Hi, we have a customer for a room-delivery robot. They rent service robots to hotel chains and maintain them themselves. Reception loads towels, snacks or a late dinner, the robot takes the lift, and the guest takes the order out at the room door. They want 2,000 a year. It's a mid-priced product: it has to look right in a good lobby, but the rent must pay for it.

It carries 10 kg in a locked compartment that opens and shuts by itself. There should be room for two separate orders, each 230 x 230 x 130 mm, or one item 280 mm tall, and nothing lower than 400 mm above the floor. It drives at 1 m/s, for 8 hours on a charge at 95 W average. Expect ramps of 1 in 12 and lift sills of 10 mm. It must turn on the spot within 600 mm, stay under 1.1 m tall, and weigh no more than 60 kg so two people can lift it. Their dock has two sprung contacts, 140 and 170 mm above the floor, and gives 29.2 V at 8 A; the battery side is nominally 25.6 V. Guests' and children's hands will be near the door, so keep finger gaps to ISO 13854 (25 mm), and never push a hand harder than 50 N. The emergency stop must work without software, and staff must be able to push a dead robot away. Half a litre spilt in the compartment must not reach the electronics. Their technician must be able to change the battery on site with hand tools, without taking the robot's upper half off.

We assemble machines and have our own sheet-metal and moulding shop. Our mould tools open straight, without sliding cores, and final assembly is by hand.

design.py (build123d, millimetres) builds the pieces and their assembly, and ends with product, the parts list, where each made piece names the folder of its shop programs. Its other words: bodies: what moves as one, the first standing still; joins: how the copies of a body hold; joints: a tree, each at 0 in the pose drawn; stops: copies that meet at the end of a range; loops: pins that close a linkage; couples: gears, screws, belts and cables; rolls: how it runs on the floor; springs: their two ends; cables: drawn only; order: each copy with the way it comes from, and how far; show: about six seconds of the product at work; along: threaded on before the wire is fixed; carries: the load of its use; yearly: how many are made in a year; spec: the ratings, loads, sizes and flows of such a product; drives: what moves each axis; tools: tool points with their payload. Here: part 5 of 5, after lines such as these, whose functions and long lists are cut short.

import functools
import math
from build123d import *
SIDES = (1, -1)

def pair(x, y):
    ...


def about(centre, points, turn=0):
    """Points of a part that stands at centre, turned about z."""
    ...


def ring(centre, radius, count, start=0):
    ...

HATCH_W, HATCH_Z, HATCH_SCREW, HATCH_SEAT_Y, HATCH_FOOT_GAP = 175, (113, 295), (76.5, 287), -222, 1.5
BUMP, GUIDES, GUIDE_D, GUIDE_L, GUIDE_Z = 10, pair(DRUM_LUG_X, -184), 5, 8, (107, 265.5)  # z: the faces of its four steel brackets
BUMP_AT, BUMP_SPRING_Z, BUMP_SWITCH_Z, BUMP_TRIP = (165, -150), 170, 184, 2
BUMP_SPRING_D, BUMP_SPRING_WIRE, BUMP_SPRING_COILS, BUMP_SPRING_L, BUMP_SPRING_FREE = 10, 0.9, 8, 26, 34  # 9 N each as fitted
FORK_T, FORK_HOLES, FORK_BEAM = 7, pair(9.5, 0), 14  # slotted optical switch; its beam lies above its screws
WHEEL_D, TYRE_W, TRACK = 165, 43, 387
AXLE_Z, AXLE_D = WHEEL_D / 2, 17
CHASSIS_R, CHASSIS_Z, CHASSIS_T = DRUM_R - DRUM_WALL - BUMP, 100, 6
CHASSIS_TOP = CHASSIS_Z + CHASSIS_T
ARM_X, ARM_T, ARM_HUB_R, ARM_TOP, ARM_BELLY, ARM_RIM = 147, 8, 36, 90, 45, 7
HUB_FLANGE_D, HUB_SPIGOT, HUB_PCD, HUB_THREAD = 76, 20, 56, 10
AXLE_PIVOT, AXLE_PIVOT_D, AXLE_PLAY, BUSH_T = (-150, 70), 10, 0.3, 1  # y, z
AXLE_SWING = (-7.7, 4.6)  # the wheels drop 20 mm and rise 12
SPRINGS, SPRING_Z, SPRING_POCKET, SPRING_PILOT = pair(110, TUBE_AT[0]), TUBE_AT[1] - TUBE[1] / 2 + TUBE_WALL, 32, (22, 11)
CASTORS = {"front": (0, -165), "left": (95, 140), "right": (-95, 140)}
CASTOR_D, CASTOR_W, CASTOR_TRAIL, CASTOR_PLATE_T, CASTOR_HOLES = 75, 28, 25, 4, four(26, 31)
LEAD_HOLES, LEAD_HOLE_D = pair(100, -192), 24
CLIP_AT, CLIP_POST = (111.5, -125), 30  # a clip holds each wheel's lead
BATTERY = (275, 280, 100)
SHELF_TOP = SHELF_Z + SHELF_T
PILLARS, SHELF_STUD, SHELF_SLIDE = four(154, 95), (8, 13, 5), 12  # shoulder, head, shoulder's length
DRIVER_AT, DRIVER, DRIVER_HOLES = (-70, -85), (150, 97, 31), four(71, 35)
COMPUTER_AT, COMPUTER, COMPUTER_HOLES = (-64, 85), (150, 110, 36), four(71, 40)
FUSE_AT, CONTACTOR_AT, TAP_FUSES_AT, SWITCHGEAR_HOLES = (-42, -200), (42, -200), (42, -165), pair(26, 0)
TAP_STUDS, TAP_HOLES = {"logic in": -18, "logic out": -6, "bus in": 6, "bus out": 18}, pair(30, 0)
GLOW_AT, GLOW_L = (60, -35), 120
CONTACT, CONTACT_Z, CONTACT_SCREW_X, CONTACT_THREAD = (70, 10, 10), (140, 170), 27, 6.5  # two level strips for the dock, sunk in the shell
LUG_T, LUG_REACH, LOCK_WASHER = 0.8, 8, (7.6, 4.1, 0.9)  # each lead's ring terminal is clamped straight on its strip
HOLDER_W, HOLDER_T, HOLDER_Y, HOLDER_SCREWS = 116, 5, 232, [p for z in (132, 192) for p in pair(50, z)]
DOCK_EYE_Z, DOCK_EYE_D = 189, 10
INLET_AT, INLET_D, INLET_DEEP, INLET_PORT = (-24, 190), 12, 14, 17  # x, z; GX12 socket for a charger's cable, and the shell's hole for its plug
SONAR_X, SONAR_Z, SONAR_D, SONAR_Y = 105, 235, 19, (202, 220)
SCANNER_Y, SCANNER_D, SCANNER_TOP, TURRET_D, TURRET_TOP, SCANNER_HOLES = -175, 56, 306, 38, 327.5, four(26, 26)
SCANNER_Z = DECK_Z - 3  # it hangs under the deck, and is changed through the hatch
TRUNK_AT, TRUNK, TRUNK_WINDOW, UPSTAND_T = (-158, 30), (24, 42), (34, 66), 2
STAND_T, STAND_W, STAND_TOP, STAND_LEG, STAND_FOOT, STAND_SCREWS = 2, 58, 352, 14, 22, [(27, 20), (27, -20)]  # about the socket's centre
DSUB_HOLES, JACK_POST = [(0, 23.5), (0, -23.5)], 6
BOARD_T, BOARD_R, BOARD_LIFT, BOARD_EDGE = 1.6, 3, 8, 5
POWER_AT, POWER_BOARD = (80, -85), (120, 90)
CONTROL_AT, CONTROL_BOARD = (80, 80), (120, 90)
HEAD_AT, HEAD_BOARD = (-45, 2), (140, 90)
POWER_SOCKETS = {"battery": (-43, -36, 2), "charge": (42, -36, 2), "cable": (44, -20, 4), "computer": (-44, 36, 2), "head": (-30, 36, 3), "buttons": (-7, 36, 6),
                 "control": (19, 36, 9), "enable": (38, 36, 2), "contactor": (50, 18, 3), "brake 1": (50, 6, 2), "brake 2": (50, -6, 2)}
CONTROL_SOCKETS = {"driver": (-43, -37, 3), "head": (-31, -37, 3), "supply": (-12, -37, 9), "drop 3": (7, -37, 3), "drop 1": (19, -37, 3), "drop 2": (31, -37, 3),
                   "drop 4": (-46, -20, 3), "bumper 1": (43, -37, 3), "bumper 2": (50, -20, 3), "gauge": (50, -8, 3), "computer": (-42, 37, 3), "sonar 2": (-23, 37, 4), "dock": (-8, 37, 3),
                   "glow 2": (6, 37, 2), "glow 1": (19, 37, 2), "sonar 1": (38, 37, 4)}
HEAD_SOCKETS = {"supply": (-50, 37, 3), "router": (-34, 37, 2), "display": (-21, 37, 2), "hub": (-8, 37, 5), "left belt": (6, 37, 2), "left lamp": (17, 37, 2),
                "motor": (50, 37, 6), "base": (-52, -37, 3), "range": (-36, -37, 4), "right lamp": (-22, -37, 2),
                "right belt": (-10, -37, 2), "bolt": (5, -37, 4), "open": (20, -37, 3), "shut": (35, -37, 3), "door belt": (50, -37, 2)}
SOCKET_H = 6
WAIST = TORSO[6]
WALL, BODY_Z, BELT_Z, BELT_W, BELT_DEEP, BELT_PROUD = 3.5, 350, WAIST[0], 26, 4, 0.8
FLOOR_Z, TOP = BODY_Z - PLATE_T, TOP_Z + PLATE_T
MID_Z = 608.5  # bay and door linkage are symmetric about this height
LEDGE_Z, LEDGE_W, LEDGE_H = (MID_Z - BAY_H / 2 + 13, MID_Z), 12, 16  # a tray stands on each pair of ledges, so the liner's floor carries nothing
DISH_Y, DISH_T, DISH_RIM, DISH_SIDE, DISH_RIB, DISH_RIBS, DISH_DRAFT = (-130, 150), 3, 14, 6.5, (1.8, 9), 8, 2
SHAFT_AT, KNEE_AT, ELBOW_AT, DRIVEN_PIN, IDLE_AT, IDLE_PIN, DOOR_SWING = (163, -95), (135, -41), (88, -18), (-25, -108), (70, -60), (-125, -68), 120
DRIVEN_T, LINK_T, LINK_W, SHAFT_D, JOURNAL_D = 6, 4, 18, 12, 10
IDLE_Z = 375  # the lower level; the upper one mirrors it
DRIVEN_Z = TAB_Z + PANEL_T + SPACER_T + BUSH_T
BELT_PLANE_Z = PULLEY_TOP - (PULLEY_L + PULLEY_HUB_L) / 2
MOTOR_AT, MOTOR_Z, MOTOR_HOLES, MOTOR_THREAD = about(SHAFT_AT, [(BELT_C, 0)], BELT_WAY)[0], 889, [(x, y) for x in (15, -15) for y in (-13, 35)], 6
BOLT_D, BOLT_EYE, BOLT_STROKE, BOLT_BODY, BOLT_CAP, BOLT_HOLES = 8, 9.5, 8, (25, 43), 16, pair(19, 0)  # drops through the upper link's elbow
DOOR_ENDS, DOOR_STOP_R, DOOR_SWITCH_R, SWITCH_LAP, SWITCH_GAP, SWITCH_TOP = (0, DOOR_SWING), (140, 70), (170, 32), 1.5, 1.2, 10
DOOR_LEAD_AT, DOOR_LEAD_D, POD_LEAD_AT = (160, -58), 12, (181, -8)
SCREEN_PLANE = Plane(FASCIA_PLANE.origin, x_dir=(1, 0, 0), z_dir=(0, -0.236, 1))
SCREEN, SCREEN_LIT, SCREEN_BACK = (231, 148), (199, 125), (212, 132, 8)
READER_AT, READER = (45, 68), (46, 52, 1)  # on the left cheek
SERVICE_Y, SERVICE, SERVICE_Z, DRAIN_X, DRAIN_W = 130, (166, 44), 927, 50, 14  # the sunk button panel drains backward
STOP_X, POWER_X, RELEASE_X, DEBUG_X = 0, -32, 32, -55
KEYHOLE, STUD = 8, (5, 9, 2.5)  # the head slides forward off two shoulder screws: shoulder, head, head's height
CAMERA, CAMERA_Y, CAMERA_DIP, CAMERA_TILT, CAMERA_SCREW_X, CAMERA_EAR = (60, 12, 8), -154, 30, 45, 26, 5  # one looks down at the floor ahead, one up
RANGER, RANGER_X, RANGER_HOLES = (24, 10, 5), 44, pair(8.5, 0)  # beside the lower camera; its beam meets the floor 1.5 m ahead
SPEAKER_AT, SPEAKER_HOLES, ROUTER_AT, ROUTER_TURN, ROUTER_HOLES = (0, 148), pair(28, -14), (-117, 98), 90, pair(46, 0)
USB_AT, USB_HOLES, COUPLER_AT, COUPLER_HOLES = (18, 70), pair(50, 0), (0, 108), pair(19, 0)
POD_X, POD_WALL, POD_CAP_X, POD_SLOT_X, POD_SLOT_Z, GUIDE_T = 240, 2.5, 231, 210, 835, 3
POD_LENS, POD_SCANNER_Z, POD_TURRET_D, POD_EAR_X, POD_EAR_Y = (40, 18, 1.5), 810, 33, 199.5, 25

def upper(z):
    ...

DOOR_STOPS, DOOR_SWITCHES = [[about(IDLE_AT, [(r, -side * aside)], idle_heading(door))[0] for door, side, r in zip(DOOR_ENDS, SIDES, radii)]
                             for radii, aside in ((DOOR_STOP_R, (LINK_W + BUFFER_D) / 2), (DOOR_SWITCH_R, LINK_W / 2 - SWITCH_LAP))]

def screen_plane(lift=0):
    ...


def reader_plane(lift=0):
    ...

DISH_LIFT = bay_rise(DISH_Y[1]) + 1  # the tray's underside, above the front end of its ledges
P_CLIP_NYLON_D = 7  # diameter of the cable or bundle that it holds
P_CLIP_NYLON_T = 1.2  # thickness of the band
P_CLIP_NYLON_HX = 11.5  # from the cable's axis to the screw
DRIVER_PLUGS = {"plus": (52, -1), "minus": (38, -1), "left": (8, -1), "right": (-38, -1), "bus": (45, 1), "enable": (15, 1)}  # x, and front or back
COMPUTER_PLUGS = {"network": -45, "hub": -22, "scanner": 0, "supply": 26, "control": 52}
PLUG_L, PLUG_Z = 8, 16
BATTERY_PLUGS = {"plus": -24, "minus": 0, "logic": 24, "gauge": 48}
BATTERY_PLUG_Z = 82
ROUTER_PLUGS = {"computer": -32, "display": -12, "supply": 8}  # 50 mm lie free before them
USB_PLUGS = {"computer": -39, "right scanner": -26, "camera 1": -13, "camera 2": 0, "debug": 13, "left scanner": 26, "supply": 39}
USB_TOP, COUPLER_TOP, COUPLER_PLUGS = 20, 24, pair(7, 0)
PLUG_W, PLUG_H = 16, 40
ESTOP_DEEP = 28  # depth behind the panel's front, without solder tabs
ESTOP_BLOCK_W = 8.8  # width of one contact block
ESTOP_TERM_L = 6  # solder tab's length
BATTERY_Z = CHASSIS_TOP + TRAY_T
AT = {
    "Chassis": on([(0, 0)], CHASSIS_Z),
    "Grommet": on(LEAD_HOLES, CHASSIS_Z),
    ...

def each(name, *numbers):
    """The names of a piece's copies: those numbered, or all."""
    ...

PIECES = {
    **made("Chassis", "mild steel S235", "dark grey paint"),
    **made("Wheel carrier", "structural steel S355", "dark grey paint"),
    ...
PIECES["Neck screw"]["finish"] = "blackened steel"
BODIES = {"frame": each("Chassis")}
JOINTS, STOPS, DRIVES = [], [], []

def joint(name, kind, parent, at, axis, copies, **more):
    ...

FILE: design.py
joint("suspension", "hinge", "frame", (0, *AXLE_PIVOT), (1, 0, 0), [c for name in ("Wheel carrier", "Axle tube", "Carrier bush", "Hub motor stator", "Hub screw") for c in each(name)],
      range=list(AXLE_SWING), holds_by="load")  # the wheels drop into dips and rise over sills
joint("bumper", "slide", "frame", (0, GUIDES[0][1], BUMP_SPRING_Z), (0, 1, 0),
      [c for name in ("Front shell", "Shell insert", "Guide bracket screw", "Guide screw", "Guide washer", "Skirt stud", "Hatch", "Hatch screw", "Screw cap") for c in each(name)]
      + each("Panel bracket", 15, 16, 17, 18) + each("Bumper strip", 1), range=[0, BUMP])
STOPS += [*[{"joint": "suspension", "at": end, "between": ["Wheel carrier-1", "Buffer-1"]} for end in AXLE_SWING],
          {"joint": "bumper", "at": 0, "between": ["Guide screw-1", "Chassis-1"]}, {"joint": "bumper", "at": BUMP, "between": ["Front shell-1", "Chassis-1"]},
          *[{"joint": "door", "at": end, "between": ["Idle link-2", buffer]} for end, buffer in zip(DOOR_ENDS, each("Buffer", 3, 4))]]
for k, (label, side) in enumerate(zip(("left", "right"), SIDES), 1):
    joint(f"{label} wheel", "hinge", "suspension", (side * TRACK / 2, 0, AXLE_Z), (1, 0, 0), each("Hub motor rotor", k) + each("Tyre", k) + each("Hub motor bearing", 2 * k - 1, 2 * k))
    joint(f"{label} scanner", "hinge", "frame", (side * POD_SLOT_X, 0, POD_SCANNER_Z), (1, 0, 0), each("Pod scanner turret", k))
    DRIVES += [{"joint": f"{label} wheel", "by": [f"Hub motor stator-{k}", f"Hub motor rotor-{k}"], "rated": 8, "peak": 15, "speed": 1200, "brake": True},  # the controller keeps to 1 m/s
               {"joint": f"{label} scanner", "by": [f"Pod scanner body-{k}", f"Pod scanner turret-{k}"], "rated": 0.002, "peak": 0.005, "speed": 3600}]
for k, (label, (x, y)) in enumerate(CASTORS.items(), 1):
    joint(f"{label} swivel", "hinge", "frame", (x, y, CHASSIS_Z), (0, 0, 1), each("Castor fork", k))
    joint(f"{label} roller", "hinge", f"{label} swivel", (x, y + CASTOR_TRAIL, CASTOR_D / 2), (1, 0, 0), each("Castor roller", k))
joint("scanner", "hinge", "frame", (0, SCANNER_Y, SCANNER_TOP), (0, 0, 1), each("Scanner turret"))
joint("lock", "slide", "frame", (*ELBOW_AT, TOP), (0, 0, 1), each("Lock bolt"), range=[0, BOLT_STROKE])
joint("door", "hinge", "frame", (*SHAFT_AT, MID_Z), (0, 0, 1),
      each("Door shaft") + each("Driven link") + each("Long link bush") + each("Bearing inner ring") + each("Door clutch") + each("Door set screw"),
      range=[0, DOOR_SWING], after={"lock": BOLT_STROKE})
joint("door clutch", "hinge", "door", (*SHAFT_AT, BELT_PLANE_Z), (0, 0, 1), each("Door pulley"), holds_by=["Door pulley-1", "Door clutch-1"])
joint("leaf", "hinge", "door", (*DRIVEN_PIN, MID_Z), (0, 0, 1),
      [c for name in ("Door panel", "Door skin", "Door screw", "Door LED strip", "Door belt", "Buckle rim", "Buckle", "Clinch nut", "Driven pin", "Idle pin", "Short pivot spacer", "Pivot spacer") for c in each(name)])
IDLERS = {"lower idle link": IDLE_Z + LINK_T / 2, "upper idle link": upper(IDLE_Z + LINK_T / 2)}
for k, (label, z) in enumerate(IDLERS.items(), 1):
    joint(label, "hinge", "frame", (*IDLE_AT, z), (0, 0, 1), each("Idle link", k) + each("Link bush", k, 2 + k))
joint("door motor", "hinge", "frame", (*MOTOR_AT, MOTOR_Z), (0, 0, 1), each("Gear motor shaft") + each("Motor pulley") + each("Motor set screw") + each("Pulley bush"))
joint("stop button", "slide", "frame", (STOP_X, SERVICE_Y, SERVICE_Z + 27), (0, 0, -1), each("Stop button head"), range=[0, 4], holds_by=["Stop button head-1", "Stop button body-1"])
# The door gets the gear motor's 3.5 N m and 8 rpm through 20 : 16, less the belt's loss; the driver's current limit sets its peak.
# It has that only within 3 mm of shut, to press the seal. Elsewhere the limit is 1.8 N m: 10 N on the leaf, and 40 N where a link passes the bay's rim.
DRIVES += [{"joint": "door", "by": ["Gear motor-1", "Gear motor shaft-1"], "rated": 4.2, "peak": 5.3, "speed": 38},
           {"joint": "lock", "by": ["Lock body-1", "Lock bolt-1"], "rated": 3, "peak": 6, "speed": 100},
           {"joint": "scanner", "by": ["Scanner body-1", "Scanner turret-1"], "rated": 0.004, "peak": 0.01, "speed": 3600}]


def joined(how, copies, others):
    """Copies joined to others, shared out evenly among them."""
    return [[copy, others[k * len(others) // len(copies)], how] for k, copy in enumerate(copies)]

BASE_SHELLS, SIDE_SHELLS = each("Front shell") + each("Rear shell"), each("Left shell") + each("Right shell")
JOINS = [
    *joined("press", each("Carrier bush"), each("Wheel carrier")),  # plastic bushes come oversize for an H7 seat; they are drawn as fitted
    *joined("press", each("Long link bush"), each("Driven link")),
    *joined("press", each("Link bush"), 2 * each("Idle link")),
    *joined("press", each("Clinch nut"), each("Door panel")),
    *joined("press", each("Holder nut"), each("Battery gate")),
    *joined("press", each("Tray stud"), each("Battery tray")),
    *joined("press", each("Shell insert") + each("Skirt stud"), each("Front shell")),
    *joined("press", each("Screw cap"), each("Hatch")),
    *joined("press", each("Bearing outer ring"), each("Bearing housing")),
    *joined("press", each("Bearing inner ring", 1), each("Door shaft")),
    *joined("press", each("Pulley bush"), each("Motor pulley")),
    *joined("press", each("Pulley pin"), each("Motor slide")),
    *joined("weld", each("Driven link"), each("Door shaft")),
    *joined("weld", each("Wheel carrier"), each("Axle tube")),
    *joined("glue", each("Underglow strip"), each("Chassis")),
    *joined("glue", each("Battery pad"), each("Battery gate")),
    *joined("glue", each("Bumper strip"), BASE_SHELLS),
    *joined("glue", each("Ultrasonic sensor"), each("Rear shell")),
    *joined("glue", each("Door lead bush"), each("Top plate")),
    *joined("glue", each("Trunk edging"), each("Deck") + each("Top plate")),
    *joined("glue", each("Door seal"), each("Liner")),
    *joined("rests", each("Bay shelf") + each("Spill tray"), each("Liner")),
    *joined("glue", each("Door LED strip") + each("Door belt") + each("Buckle rim"), each("Door skin")),
    *joined("glue", each("Buckle"), each("Buckle rim")),
    *joined("glue", each("Side LED strip"), SIDE_SHELLS),
    *joined("glue", each("Side belt"), SIDE_SHELLS),
    *[join for name in ("Pod cap", "Pod lens", "Pod lamp") for join in joined("glue", each(name), each("Pod"))],
    *joined("glue", each("Pod light guide"), each("Pod cap")),
    *joined("glue", each("Camera window"), each("Collar trim")),
    *joined("glue", each("Display glass"), each("Display")),
    *joined("glue", each("Head gasket") + each("Fascia") + each("Display") + each("Card reader"), each("Head shell")),
]

ABOVE, BELOW, FRONT, BACK, LEFT, RIGHT = (0, 0, 1), (0, 0, -1), (0, -1, 0), (0, 1, 0), (1, 0, 0), (-1, 0, 0)


def put(copies, way=None, travel=40, **more):
    copies = [f"@{copies}"] if isinstance(copies, str) else copies
    return {"put": copies, **({"from": list(way), "travel": travel} if way else {}), **more}


def driven(name, *numbers, travel=25):
    """Screws go in along their own axes, one step for each direction."""
    ways = {}
    for copy in each(name, *numbers):
        way = Plane(AT[name][int(copy.rpartition("-")[2]) - 1]).z_dir
        ways.setdefault(tuple(round(v, 4) for v in way), []).append(copy)
    return [put(copies, way, travel) for way, copies in ways.items()]


def group(name, *steps):
    return {"group": name, "steps": list(steps)}


def wheel_steps(k, out):
    return [put(each("Hub motor stator", k) + each("Hub motor rotor", k) + each("Tyre", k) + each("Hub motor bearing", 2 * k - 1, 2 * k), out, 60), *driven("Hub screw", *range(4 * k - 3, 4 * k + 1))]


def board_steps(name, k):
    numbers = range(4 * k - 3, 4 * k + 1)
    return [*driven("Board standoff", *numbers), put(each(name), ABOVE), *driven("Board screw", *numbers)]


def side_steps(k, shell, out):
    inward = tuple(-v for v in out)
    return [group(f"pod {k}", put(each("Pod", k)), put(each("Pod lamp", k), inward, 50),
                  put(each("Pod scanner body", k) + each("Pod scanner turret", k), inward, 50), *driven("Pod scanner screw", 2 * k - 1, 2 * k),
                  put(each("Pod light guide", k), out), put(each("Pod cap", k), out), *driven("Pod lens", 2 * k - 1, 2 * k)),
            group(f"side {k}", put(each(shell)), put(each("Side LED strip", k), out, 130), put(each("Side belt", k), out, 130),
                  put(f"pod {k}", out, 60), *driven("Pod screw", *range(3 * k - 2, 3 * k + 1))),
            put(f"side {k}", out, 200)]


def bearing_steps(k, way):
    return [group(f"bearing {k}", put(each("Bearing housing", k)), put(each("Bearing outer ring", k) + each("Bearing inner ring", k), tuple(-v for v in way), 20)),
            put(f"bearing {k}", way, 50), *driven("Housing screw", *range(3 * k - 2, 3 * k + 1))]


ORDER = [
    put(each("Chassis")), put(each("Grommet"), ABOVE, 15),
    *[put(each("Castor plate", k) + each("Castor fork", k) + each("Castor roller", k), BELOW) for k in (1, 2, 3)], *driven("Castor washer", travel=100), *driven("Castor screw", travel=100),
    put(each("Drop sensor") + each("Underglow strip"), BELOW, 100), *driven("Drop sensor screw"),
    *driven("Clip post"), put(each("Lead clip"), BELOW), *driven("Clip screw"),
    put(each("Spring pilot"), BELOW), *driven("Pilot screw"),
    group("sleeve", put(each("Battery tray")), put(each("Tray stud"), ABOVE, 20)), put("sleeve", ABOVE), *driven("Tray nut"),
    put(each("Shelf pillar"), ABOVE, 120), *driven("Pillar screw"), *driven("Shelf stud"), put(each("Deck standoff"), ABOVE, 170), *driven("Standoff screw", 1, 2, 3, 4),
    # With the chassis on its back, the axle's own weight and a hand press the springs down until its four screws start.
    group("axle", put(each("Axle tube")), put(each("Wheel carrier", 1), LEFT), put(each("Wheel carrier", 2), RIGHT), *driven("Carrier bush"), put(each("Pivot block"), ABOVE, 60),
          *driven("Axle pivot screw"), *driven("Buffer", 1, 2), *driven("Buffer screw", 1, 2), *wheel_steps(1, LEFT), *wheel_steps(2, RIGHT), put(each("Suspension spring"), ABOVE, 70)),
    put("axle", BELOW, 170), *driven("Block screw", travel=50),
    put(each("Fuse holder") + each("Contactor") + each("Tap fuse block"), ABOVE, 120), *driven("Switchgear screw"), put(each("Panel bracket", 1, 2, 3, 4), ABOVE), *driven("Bracket screw", 1, 2, 3, 4),
    put(each("Bumper bracket"), ABOVE, 100), *driven("Bumper bracket screw"), *driven("Spring screw"), *driven("Bumper switch"), *driven("Switch screw"), *driven("Bumper spring"),
    # The shelf drops onto its studs and is cabled from above. The battery slides in from behind, and is changed the same way; the gate's four level screws lock both.
    group("electronics", put(each("Electronics shelf")), put(each("Wheel driver") + each("Computer"), ABOVE), *driven("Unit screw"),
          *board_steps("Power board", 1), *board_steps("Control board", 2), put(each("Panel bracket", 5, 6), ABOVE), *driven("Bracket screw", 5, 6)),
    put("electronics", path=[[0, SHELF_SLIDE, 0], [0, 0, 80]]), put(each("Battery"), BACK, 420),
    group("gate", put(each("Battery gate")), *driven("Holder nut"), put(each("Battery pad"), FRONT),
          group("contacts", put(each("Contact holder")), put(each("Charging contact") + each("Dock receiver"), BACK), *driven("Contact screw"),
                *driven("Ring terminal"), *driven("Terminal washer"), *driven("Terminal screw"), *driven("Charging socket"), *driven("Socket nut")),
          put("contacts", BACK), *driven("Holder screw")),
    put("gate", BACK, 110), *driven("Gate screw"),
    group("deck", put(each("Deck")), put(each("Trunk edging", 1), BELOW, 15), put(each("Slot post"), ABOVE), *driven("Post screw", 1, 2, 3, 4),
          put(each("Scanner body") + each("Scanner turret"), BELOW, 70), *driven("Scanner screw"), put(each("Side bracket"), BELOW), *driven("Side bracket screw"),
          put(each("Neck bracket") + each("Socket stand"), ABOVE), *driven("Neck bracket screw"), *driven("Stand screw"), put(each("Trunk socket"), ABOVE), *driven("Jack post")),
    put("deck", ABOVE, 200), *driven("Standoff screw", 5, 6, 7, 8),
    # The scanner's and the trunk's leads are plugged in through the deck's window, and a board is changed through it.
    put(each("Deck lid"), ABOVE, 100), *driven("Lid screw"),
    group("front half", put(each("Front shell")), *driven("Shell insert", travel=15), put(each("Panel bracket", 15, 16, 17, 18), BACK), *driven("Guide bracket screw"),
          put(each("Skirt stud"), BELOW, 10), put(each("Bumper strip", 1), FRONT, 260)),
    put(each("Guide washer"), ABOVE), put("front half", FRONT, 260), *driven("Guide screw"),
    group("rear half", put(each("Rear shell")), put(each("Bumper strip", 2), BACK, 260), put(each("Ultrasonic sensor"), FRONT)), put("rear half", BACK, 260), *driven("Seam screw"),
    put(each("Hatch"), turn={"at": [0, -243, HATCH_Z[0] - 1], "axis": [1, 0, 0], "angle": 9}, path=[[0, 0, 6], [0, -40, 20]]), *driven("Hatch screw"), *driven("Screw cap"),
    put(each("Base cover"), ABOVE, 70), *driven("Neck screw"),
    group("body", put(each("Floor plate")), put(each("Panel bracket", *range(7, 13)), ABOVE), *driven("Bracket screw", *range(7, 13)), put(each("Sill"), ABOVE), *driven("Sill screw"),
          put(each("Lower pivot post"), ABOVE),
          group("lower link", put(each("Idle link", 1)), put(each("Link bush", 1), BELOW), put(each("Link bush", 3), ABOVE)), put("lower link", ABOVE), *driven("Lower pivot screw", travel=50), *driven("Pivot nut", 1),
          group("bay", put(each("Liner")), put(each("Upright", 1, 2), LEFT), put(each("Upright", 3, 4), RIGHT), *driven("Liner screw"), put(each("Door seal"), FRONT)),
          put("bay", ABOVE), *driven("Upright screw", 1, 2, 3, 4), put(each("Spill tray") + each("Bay shelf"), path=[[0, 0, 12], [0, -300, 0]]),
          group("door",
                group("crank", put(each("Door shaft")), put(each("Driven link", 1), BELOW, 80), put(each("Driven link", 2), ABOVE, 100), put(each("Long link bush", 1), BELOW), put(each("Long link bush", 2), ABOVE)),
                group("leaf", put(each("Door panel")), *driven("Clinch nut"),
                      group("skin", put(each("Door skin")), put(each("Door LED strip"), FRONT, 60), put(each("Door belt"), FRONT, 60), put(each("Buckle rim"), FRONT), put(each("Buckle"), FRONT)),
                      put("skin", FRONT, 60), *driven("Door screw")),
                put("leaf"), put(each("Short pivot spacer") + each("Pivot spacer"), BACK, 60), put("crank", BACK, 120), *driven("Driven pin", travel=45)),
          put("door", FRONT, 260), *bearing_steps(1, BELOW), *driven("Idle pin", 1, travel=50),
          group("top", put(each("Top plate")), put(each("Door lead bush") + each("Trunk edging", 2), ABOVE, 15), put(each("Upper pivot post"), BELOW),
                group("upper link", put(each("Idle link", 2)), put(each("Link bush", 2), ABOVE), put(each("Link bush", 4), BELOW)), put("upper link", BELOW), *driven("Upper pivot screw"),
                *driven("Buffer", 3, 4), *driven("Buffer screw", 3, 4), *driven("Pivot nut", 2, 3, 4)),
          put("top", ABOVE, 60), *driven("Upright screw", 5, 6, 7, 8), *bearing_steps(2, ABOVE), *driven("Idle pin", 2),
          put(each("Hem ring"), BELOW), *driven("Hem screw")),
    put("body", ABOVE), *driven("Post screw", 5, 6, 7, 8), put(each("Trunk plug"), path=[[0, 0, 20], [-100, 0, 0]]), *driven("Plug screw"),
    *driven("Door switch", travel=45), *driven("Switch nut"), put(each("Lock body") + each("Lock bolt"), ABOVE, 70), *driven("Lock screw"),
    put(each("Door clutch") + each("Door pulley"), ABOVE), *driven("Door set screw"),
    group("slide", put(each("Motor slide")), put(each("Pulley pin"), ABOVE)), put("slide", ABOVE), *driven("Slide screw"),
    group("door drive", put(each("Motor bridge")), put(each("Gear motor") + each("Gear motor shaft"), ABOVE), *driven("Motor screw", travel=45),
          put(each("Motor pulley"), BELOW), *driven("Motor set screw"), put(each("Pulley bush"), BELOW)),
    put("door drive", ABOVE), *driven("Bridge screw"),
    put(each("Timing belt"), in_place="wound"),  # an endless belt, looped over both pulleys as the drive is lowered onto its pin
    *board_steps("Head board", 3), put(each("Router") + each("Speaker") + each("USB hub") + each("Head coupler"), ABOVE), *driven("Module screw"),
    put(each("Panel bracket", 13, 14), ABOVE), *driven("Bracket screw", 13, 14), *driven("Front head post"), *driven("Head stud"), *driven("Rear head post"),
    *driven("Trim post"), group("collar", put(each("Collar trim")), put(each("Camera window"), FRONT)), put("collar", ABOVE), *driven("Trim screw"),
    *side_steps(1, "Left shell", LEFT), *side_steps(2, "Right shell", RIGHT), *driven("Shell screw", 1, 2, 3, 4), *driven("Lug screw"),
    group("cameras", put(each("Camera bracket")), *driven("Depth camera"), *driven("Camera screw"), *driven("Range sensor"), *driven("Range sensor screw")),
    put("cameras", path=[[0, 2, 0], [0, 0, 80]]), *driven("Camera bracket screw"),
    put(each("Rear panel"), BACK, 70), *driven("Shell screw", 5, 6, 7, 8),
    group("head", put(each("Head shell")), put(each("Head gasket"), BELOW, 70), put(each("Power button") + each("Release button") + each("Debug socket"), ABOVE, 60),
          put(each("Stop button body") + each("Stop button head"), ABOVE, 60), put(each("Panel nut") + each("Stop button nut"), BELOW), put(each("Stop button contacts"), BELOW),
          put(each("Display") + each("Display glass"), tuple(SCREEN_PLANE.z_dir)), *driven("Card reader"), *driven("Fascia")),
    put("head", path=[[0, -KEYHOLE, 0], [0, 0, 80]]), *driven("Sealing washer"), *driven("Head screw", travel=45),
]


def lead(d, colour, *corners):
    """A cable through corners (x, y, z, and the body if not the frame), bent at each with a radius of a little over three diameters."""
    points, bodies = [Vector(c[:3]) for c in corners], [c[3] if len(c) > 3 else "frame" for c in corners]
    ways = [(b - a).normalized() for a, b in zip(points, points[1:])]
    through = [(bodies[0], points[0], ways[0])]
    for body, point, a, b in zip(bodies[1:], points[1:], ways, ways[1:]):
        back = 3.3 * d * math.tan(math.radians(a.get_angle(b)) / 2)
        through += [(body, point - a * back, a), (body, point + b * back, b)]
    through.append((bodies[-1], points[-1], ways[-1]))
    return {"d": d, "finish": f"{colour} rubber", "through": [[body, [round(v, 2) for v in at], [round(v, 3) for v in way]] for body, at, way in through]}


def twin(*corners):
    """Plus and minus of a two-wire lead, side by side."""
    ways = {0: Vector(corners[1][:3]) - Vector(corners[0][:3]), len(corners) - 1: Vector(corners[-1][:3]) - Vector(corners[-2][:3])}
    wires = []
    for colour, side in zip(("red", "black"), SIDES):
        aside = Vector(0.55, 0.55, 0.55) * side
        shifts = [aside - ways[k].normalized() * aside.dot(ways[k].normalized()) if k in ways else aside for k in range(len(corners))]
        wires.append(lead(1.4, colour, *[(*(Vector(c[:3]) + shift), *c[3:]) for c, shift in zip(corners, shifts)]))
    return wires


def socket(at, sockets, floor):
    def rise(name, z):
        """Down into the named socket from height z."""
        x, y = about(at, [sockets[name][:2]])[0]
        return [(x, y, z), (x, y, floor + BOARD_LIFT + BOARD_T + SOCKET_H)]
    return rise


power, control, head = socket(POWER_AT, POWER_SOCKETS, SHELF_TOP), socket(CONTROL_AT, CONTROL_SOCKETS, SHELF_TOP), socket(HEAD_AT, HEAD_SOCKETS, TOP)


def driver(name, reach):
    x, way = DRIVER_PLUGS[name]
    return [(DRIVER_AT[0] + x, DRIVER_AT[1] + way * (DRIVER[1] / 2 + PLUG_L + r), SHELF_TOP + PLUG_Z) for r in (reach, 0)]


def computer(name, y):
    x = COMPUTER_AT[0] + COMPUTER_PLUGS[name]
    return [(x, y, SHELF_TOP + PLUG_Z), (x, COMPUTER_AT[1] - COMPUTER[1] / 2 - PLUG_L, SHELF_TOP + PLUG_Z)]


def battery(name, y):
    return [(BATTERY_PLUGS[name], v, BATTERY_Z + BATTERY_PLUG_Z) for v in (-BATTERY[1] / 2 - PLUG_L, y)]


def tap(name, z):
    """Down onto a stud of the tap fuse block from height z."""
    return [(TAP_FUSES_AT[0] + TAP_STUDS[name], TAP_FUSES_AT[1], h) for h in (z, FUSE_TOP)]


def riser(side, k, top):
    """Up through a grommet, in the k-th of the places round the wheel's lead."""
    x, y = ring(LEAD_HOLES[0], 7.5, 8)[k]
    return [(side * x, y, 84), (side * x, y, top)]


def trunk(d, colour, k, above, below):
    """The k-th lead of the trunk: from the head down to the plug, and on from the socket under the deck."""
    x, y = TRUNK_AT[0], TRUNK_AT[1] + 6.5 * k
    return [lead(d, colour, *above, (x, y, above[-1][2]), (x, y, STAND_TOP + 1 + JACK_POST + PLUG_H)), lead(d, colour, (x, y, STAND_TOP - 6), (x, y, below[0][2]), *below)]


def usb(name, z):
    return [(USB_AT[0] + USB_PLUGS[name], USB_AT[1], h) for h in (z, TOP + USB_TOP)]


def router(name, x):
    return [(u, ROUTER_AT[1] + ROUTER_PLUGS[name], TOP + 12) for u in (x, ROUTER_AT[0] + 30)]


def coupler(k, z):
    return [(*about(COUPLER_AT, COUPLER_PLUGS)[k], h) for h in (z, TOP + COUPLER_TOP)]


def display(x, y, z):
    """Up into the display's back from height z."""
    back = screen_plane(-SCREEN_BACK[2])
    return [(x, y, z), (x, y, back.origin.Z + (y - back.origin.Y) * back.y_dir.Z / back.y_dir.Y)]


def mirrored(side, *corners):
    return [(side * c[0], *c[1:]) for c in corners]


FUSE_TOP, CONTACTOR_TOP, PLUG_LANE = CHASSIS_TOP + 28, CHASSIS_TOP + 42, SHELF_TOP + PLUG_Z
BUTTON_FOOT, LINK_LEAD_Z = SERVICE_Z - 26, upper(DRIVEN_Z) + 2
CLIP_X, CLIP_Z = CLIP_AT[0] - P_CLIP_NYLON_HX, CHASSIS_Z - CLIP_POST - P_CLIP_NYLON_T - P_CLIP_NYLON_D / 2
CAMERA_ENDS = [tuple((place * Pos(way * CAMERA[0] / 2, 0, CAMERA[2] / 2)).position) for place, way in zip(AT["Depth camera"], SIDES)]
RANGER_END = tuple((AT["Range sensor"][0] * Pos(-RANGER[0] / 2, 0, RANGER[2] / 2)).position)
# Supply rails
#   Battery, 25.6 V, 40 A peak: 40 A fuse -> contactor -> wheel driver (6 mm2) -> each hub motor, 18 A peak, phases, Halls and encoder in one lead.
#   Taps: short 6 mm2 links reach the tap fuse block, where 10 A guards the lead to the power board, and 2 A the wire to the driver's bus.
#   Logic, 25.6 V: 5 A fuse and a cut-out at 24.0 V on the power board, then the power button: 12 V 3 A for the computer, base scanner, underglow and control board, which makes its own 5 V.
#   Head, 25.6 V, 2 A: 12 V for display, router, door lock, belt and pod lamps; 5 V for the USB hub; the door motor's bridge, limited to 0.33 A, and to 0.77 A under the shut switch.
#     The door reverses when that current rises. The robot drives only while the shut switch and the bolt's switch both report.
#   Stop button, first NC contact, 25.6 V 1.7 A: the door's bridge and, through two switches that the control board works, the driver's pre-charge, and the contactor's coil with both brakes.
#     Its second NC contact feeds the driver's enable input. Either one stops the wheels without software; the brakes close by their springs, as they do whenever power fails.
#     The control board arms again only after a reset on the display, only if the driver's bus fell, which shows that the contactor opened, and only if 0.5 s of pre-charge then raises it.
#   Brakes, 25.6 V, 0.4 A each: a lead of their own from the power board. The release button opens them for pushing, also with the stop pressed or the power off.
#     It has a resettable 1.5 A fuse of its own, and draws on the reserve that the cut-out leaves in the pack, or on a charger's cable.
#   Dock, 29.2 V, 8 A: contacts -> 10 A fuse and ideal diode on the power board -> battery. Charger's cable, 29.2 V, 3 A: socket -> diode -> battery. The control board reads both voltages.
#   Control board: drop sensors, bumper switches, dock receiver; RS485 to the ultrasonic sensors and the battery's gauge; CAN to wheel driver and head board; RS-232 to the computer.
#     It allows 1 m/s only while the range sensor finds the floor 1.5 m ahead; else 0.4 m/s, and 0.3 backward, from which it stops between a drop sensor and the nearest castor.
#   Head board: door encoder, switches, lock and range sensor. Computer: base scanner; USB to the hub (pod scanners, cameras, debug socket); Ethernet to router and display. Display: speaker, card reader.
# Most leads have several cores in one jacket; their ties, their keyed plugs at the boards, and the slack at the gate and at the door's pivots are not drawn
CABLES = [
    lead(5, "red", *battery("plus", -172), (-56, -200, 187), (-56, -200, FUSE_TOP)),
    lead(5, "red", (-28, -200, FUSE_TOP), (-28, -200, 168), (28, -200, 168), (28, -200, CONTACTOR_TOP)),
    lead(5, "red", (56, -202.5, CONTACTOR_TOP), (56, -202.5, 205), (-18, -205, PLUG_LANE), *driver("plus", 0)[1:]),
    lead(5, "black", *battery("minus", -178), (-32, -180, PLUG_LANE), *driver("minus", 0)[1:]),
    lead(5, "red", *battery("logic", TAP_FUSES_AT[1]), *tap("logic in", 0)[1:]),
    lead(3, "red", *tap("logic out", 254)[::-1], *[(x - 2, y, z) for x, y, z in power("battery", 254)]),
    lead(3, "black", *[(x + 5, y, z) for x, y, z in battery("logic", -160)], (41, -160, 250), *[(x + 2, y, z) for x, y, z in power("battery", 250)]),
    lead(5, "red", (56, -197.5, CONTACTOR_TOP), (56, -197.5, 168), *tap("bus in", 168)),
    lead(3, "green", *battery("gauge", -164), (72, -166, 200), (72, -166, 262), (144, -100, 262), (144, 30, 262), *control("gauge", 262)),
    lead(3, "grey", (42, -200, CONTACTOR_TOP), (42, -200, 180), (78, -172, 200), (78, -172, 248), *power("contactor", 248)),
    lead(2, "orange", *tap("bus out", 170)[::-1], (84, -170, 192), (84, -170, 245), (120, -90, 245), *[(x + 2.5, y, z) for x, y, z in power("contactor", 245)]),
    *[lead(7, "black", *mirrored(side, (ARM_X + 6, 0, AXLE_Z, "suspension"), (108, 0, AXLE_Z, "suspension"), (CLIP_X, -80, CLIP_Z), (CLIP_X, -192, CLIP_Z)), *rest)
      for side, rest in ((1, [(100, -192, 214), (10, -216, 222), (-62, -190, PLUG_LANE), *driver("left", 0)[1:]]),
                         (-1, [(-100, -192, 170), (-108, -182, PLUG_LANE), *driver("right", 0)[1:]]))],
    *[lead(3, "brown", *mirrored(side, (163, -HUB_FLANGE_D / 2, AXLE_Z, "suspension"), (163, -100, AXLE_Z, "suspension"), (164, -160, 86), (140, -176, 84)), *riser(side, 0, 251),
           *rest, *power(name, 251)) for side, name, rest in ((1, "brake 1", []), (-1, "brake 2", [(-60, -130, 251)]))],
    lead(3, "orange", *power("enable", 243)[::-1], (90, -12, 243), (-55, -8, 243), *driver("enable", 20)[1:]),
    *[lead(3, colour, (LUG_REACH, HOLDER_Y + HOLDER_T - 8, z), (LUG_REACH, 203 + 5 * side, z), (16 + 2 * side, 165, 240), (16 + 2 * side, -20, 240), (POWER_AT[0] + 42 + 2 * side, -100, 256),
           *[(x + 2 * side, y, h) for x, y, h in power("charge", 256)]) for colour, side, z in zip(("red", "black"), SIDES, CONTACT_Z[::-1])],
    lead(4, "grey", (INLET_AT[0], HOLDER_Y + HOLDER_T - INLET_DEEP, INLET_AT[1]), (INLET_AT[0], 195, INLET_AT[1]), (8, 165, 244), (8, -24, 244), (100, -88, 252), *power("cable", 252)),
    lead(3, "white", (0, HOLDER_Y - 3, DOCK_EYE_Z), (0, 185, DOCK_EYE_Z), (60, 160, 248), *control("dock", 248)),
    lead(4, "red", *power("computer", 254)[::-1], (10, -14, PLUG_LANE), *computer("supply", -14)),
    lead(5, "red", *power("control", 252)[::-1], *control("supply", 252)),
    lead(3, "yellow", *control("driver", 246)[::-1], (20, -2, 246), *driver("bus", 22)),
    lead(3, "grey", *control("computer", 250)[::-1], (12, 100, 250), (12, 2, PLUG_LANE), *computer("control", 2)),
    lead(4, "black", (0, SCANNER_Y + 20, SCANNER_Z), (0, SCANNER_Y + 20, 245), (0, -110, 256), (-64, -60, 256), (-64, -22, 256), (-64, 0, PLUG_LANE), *computer("scanner", 0)[1:]),
    lead(3, "white", (13, -219.5, 94), (13, -208, 94), (60, -206, 90), *riser(1, 5, 261), *control("drop 3", 261)),
    lead(3, "white", (-13, 219.5, 94), (-13, 205, 94), (-48, 190, 94), (-48, -160, 94), (-66, -200, 88), *riser(-1, 5, 260), (-20, -70, 260), *control("drop 4", 260)),
    *[lead(3, "white", *mirrored(side, (180, -120, 94), (168, -128, 92), (160, -166, 91), (135, -172, 88)), *riser(side, 1, 258), *rest, *control(name, 258))
      for side, name, rest in ((1, "drop 1", []), (-1, "drop 2", [(-40, -120, 258)]))],
    *[lead(3, "black", *mirrored(side, (BUMP_AT[0] - 6.5, BUMP_AT[1] - FORK_T / 2, BUMP_SWITCH_Z - 5), (135, BUMP_AT[1] - FORK_T / 2, BUMP_SWITCH_Z - 5), (135, -160, 254)), *control(name, 254))
      for side, name in ((1, "bumper 1"), (-1, "bumper 2"))],
    *[wire for side, name in ((1, "glow 1"), (-1, "glow 2")) for wire in twin(
        *mirrored(side, (GLOW_AT[0], GLOW_AT[1] - GLOW_L / 2, 98.3), (GLOW_AT[0], -108, 96), (84, -150, 90)), *riser(side, 3, 263), (40, -40, 263), *control(name, 263))],
    lead(3, "black", (SONAR_X, SONAR_Y[0], SONAR_Z), (SONAR_X, 180, SONAR_Z), (118, 150, 250), *control("sonar 1", 250)),
    lead(3, "black", (-SONAR_X, SONAR_Y[0], SONAR_Z), (-SONAR_X, 175, SONAR_Z), (57, 170, 246), *control("sonar 2", 246)),
    *trunk(3, "yellow", -2, head("base", 884)[::-1], [(-125, -20, 260), (49, 8, 260), *control("head", 260)]),
    *trunk(5, "red", -1, head("supply", 892)[::-1], [(-125, -14, 252), (20, -14, 255), *power("head", 255)]),
    *trunk(5, "orange", 0, [*coupler(1, 904)[::-1], (-80, 36, 904)], [(-135, -4, 245), (-100, -4, 250), (71, -4, 252), *power("buttons", 252)]),
    *trunk(4, "black", 1, [*usb("computer", 897)[::-1], (-70, 44, 897)], [(-146, 0, 238), *computer("hub", 0)]),
    *trunk(4, "blue", 2, [*router("computer", -50)[::-1], (-50, 48, 890)], [(-146, 6, 228), *computer("network", 6)]),
    # The buttons' loom has a loop, so that the head can be lifted and unplugged.
    *[lead(3, "orange", (x, SERVICE_Y - 3, z), (x, SERVICE_Y - 3, 882), (x + 12, 92, 884), (x / 2 + 24, 60, 916), *[(u + x / 10, v, h) for u, v, h in coupler(0, 916)])
      for x, z in (*pair(ESTOP_BLOCK_W / 2, SERVICE_Z - ESTOP_DEEP - ESTOP_TERM_L + 3), (POWER_X, BUTTON_FOOT), (RELEASE_X, BUTTON_FOOT))],
    lead(4, "black", (DEBUG_X, SERVICE_Y, BUTTON_FOOT), (DEBUG_X, SERVICE_Y, 878), (-45, 90, 884), (-30, 50, 912), *usb("debug", 912)),
    lead(4, "black", CAMERA_ENDS[0], (-50, *CAMERA_ENDS[0][1:]), (-58, -135, 878), (-58, -70, 895), (5, 0, 895), *usb("camera 1", 895)),
    lead(4, "black", CAMERA_ENDS[1], (-50, *CAMERA_ENDS[1][1:]), (-50, -70, 900), (18, 0, 900), *usb("camera 2", 900)),
    lead(3, "red", *head("hub", 886)[::-1], (50, 42, 886), *usb("supply", 886)),
    lead(4, "grey", *head("motor", 888)[::-1], (80, 45, 888), (85, 100, 888), (MOTOR_AT[0] - 30, 148, MOTOR_Z + 12), (MOTOR_AT[0], 148, MOTOR_Z + 16.5), (MOTOR_AT[0], MOTOR_AT[1] + 100, MOTOR_Z + 16.5)),
    *[lead(3, "black", (*at, TOP + SWITCH_TOP), (*at, z), *head(name, z)) for at, name, z in zip(DOOR_SWITCHES, ("shut", "open"), (882, 878))],
    lead(3, "grey", (ELBOW_AT[0] - BOLT_BODY[0] / 2, ELBOW_AT[1], TOP + 10), (56, ELBOW_AT[1], TOP + 10), (30, ELBOW_AT[1], 880), *head("bolt", 880)),
    lead(3, "white", RANGER_END, (70, *RANGER_END[1:]), (72, -135, 878), (55, -70, 889), *head("range", 889)),
    lead(3, "grey", *head("display", 884)[::-1], *display(-30, 0, 884)),
    lead(4, "blue", *router("display", -46)[::-1], (-46, 86, 905), *display(-60, 30, 905)),
    lead(3, "grey", *head("router", 885)[::-1], (-44, 106, 885), *router("supply", -44)),
    *twin((-15, SPEAKER_AT[1] - 15, TOP + 14), (-15, 122, TOP + 14), (-36, 122, 895), *display(-15, 60, 920)),
    lead(2, "grey", tuple(reader_plane(-READER[2]).origin), (reader_plane().origin.X, reader_plane().origin.Y, 912), (150, -44, 905), *display(70, -44, 900)),
    *[cable for side, label in zip(SIDES, ("left", "right")) for cable in (
        lead(3, "black", *mirrored(side, (189, -3, POD_SCANNER_Z + 19), (189, -3, 835), (182, -3, 846), (182, -3, 898), (95, 5, 908)), *usb(f"{label} scanner", 908)),
        *twin(*mirrored(side, (POD_CAP_X - POD_WALL - 4, 0, 845), (205, -8, 842), (188, -8, 842), (188, -8, 894), (95, 1, 894)), *head(f"{label} lamp", 894)),
        *twin(*mirrored(side, (WAIST[1] - BELT_DEEP, 0, BELT_Z), (170, 0, BELT_Z), (170, 0, 740), (181, -14, 820), (181, -14, 890), (95, -3, 890)), *head(f"{label} belt", 890)))],
    *twin(*head("door belt", 886)[::-1], (*DOOR_LEAD_AT, 886), (*DOOR_LEAD_AT, LINK_LEAD_Z), (149, -66, LINK_LEAD_Z, "door"), (*KNEE_AT, LINK_LEAD_Z, "door"), (ELBOW_AT[0], ELBOW_AT[1] - 16, LINK_LEAD_Z, "door"),
          (-8, -94, LINK_LEAD_Z, "door"), (-14, -96, 829, "leaf"), (14, -125, 829, "leaf"), (14, -158, 829, "leaf"), (0, -158, 700, "leaf"), (0, -158, BELT_Z, "leaf"), (0, BELT_DEEP - WAIST[2], BELT_Z, "leaf")),
]

product = {
    "name": "Hotel delivery robot",
    "yearly": 2000,
    "pieces": PIECES,
    "bodies": BODIES,
    "joins": JOINS,
    "joints": JOINTS,
    "stops": STOPS,
    "loops": [{"between": [label, "leaf"], "at": [*IDLE_PIN, z], "axis": [0, 0, 1]} for label, z in IDLERS.items()],
    "couples": [{"follows": "door motor", "drive": "door", "between": ["Motor pulley-1", "Door pulley-1"], "belt": "Timing belt-1"}],
    "springs": [*[{"copy": f"Suspension spring-{k}", "from": ["suspension", [x, y, SPRING_Z]], "to": ["frame", [x, y, CHASSIS_Z]]} for k, (x, y) in enumerate(SPRINGS, 1)],
                *[{"copy": f"Bumper spring-{k}", "from": ["frame", [x, y, BUMP_SPRING_Z]], "to": ["bumper", [x, y - BUMP_SPRING_L, BUMP_SPRING_Z]]} for k, (x, y) in enumerate(pair(*BUMP_AT), 1)]],
    "drives": DRIVES,
    "tools": [{"on": "Spill tray-1", "at": [0, 0, LEDGE_Z[0] + DISH_LIFT + DISH_T], "payload_kg": 10}],
    "rolls": {"along": [0, -1, 0], "wheels": [["left wheel", "Tyre-1"], ["right wheel", "Tyre-2"], *[[f"{label} roller", f"Castor roller-{k}"] for k, label in enumerate(CASTORS, 1)]]},
    "carries": [{"on": ["Spill tray-1"], "newtons": 100}],
    "cables": CABLES,
    "order": ORDER,
    "show": [{"move": {"roll": 600, "scanner": 1080, "left scanner": 1080, "right scanner": 1080}, "seconds": 1.2}, {"light": True, "seconds": 0.2},
             {"move": {"lock": BOLT_STROKE}, "seconds": 0.1}, {"move": {"door": DOOR_SWING}, "seconds": 3.2}, {"move": {"door": 0}, "seconds": 3.2}, {"move": {"lock": 0}, "seconds": 0.1},
             {"move": {"roll": 900, "scanner": 1800, "left scanner": 1800, "right scanner": 1800}, "seconds": 0.8}],
    "spec": {"size": [500, 500, 955], "grams": 47000, "volts": 25.6, "watts": 95, "run_hours": 8},
}
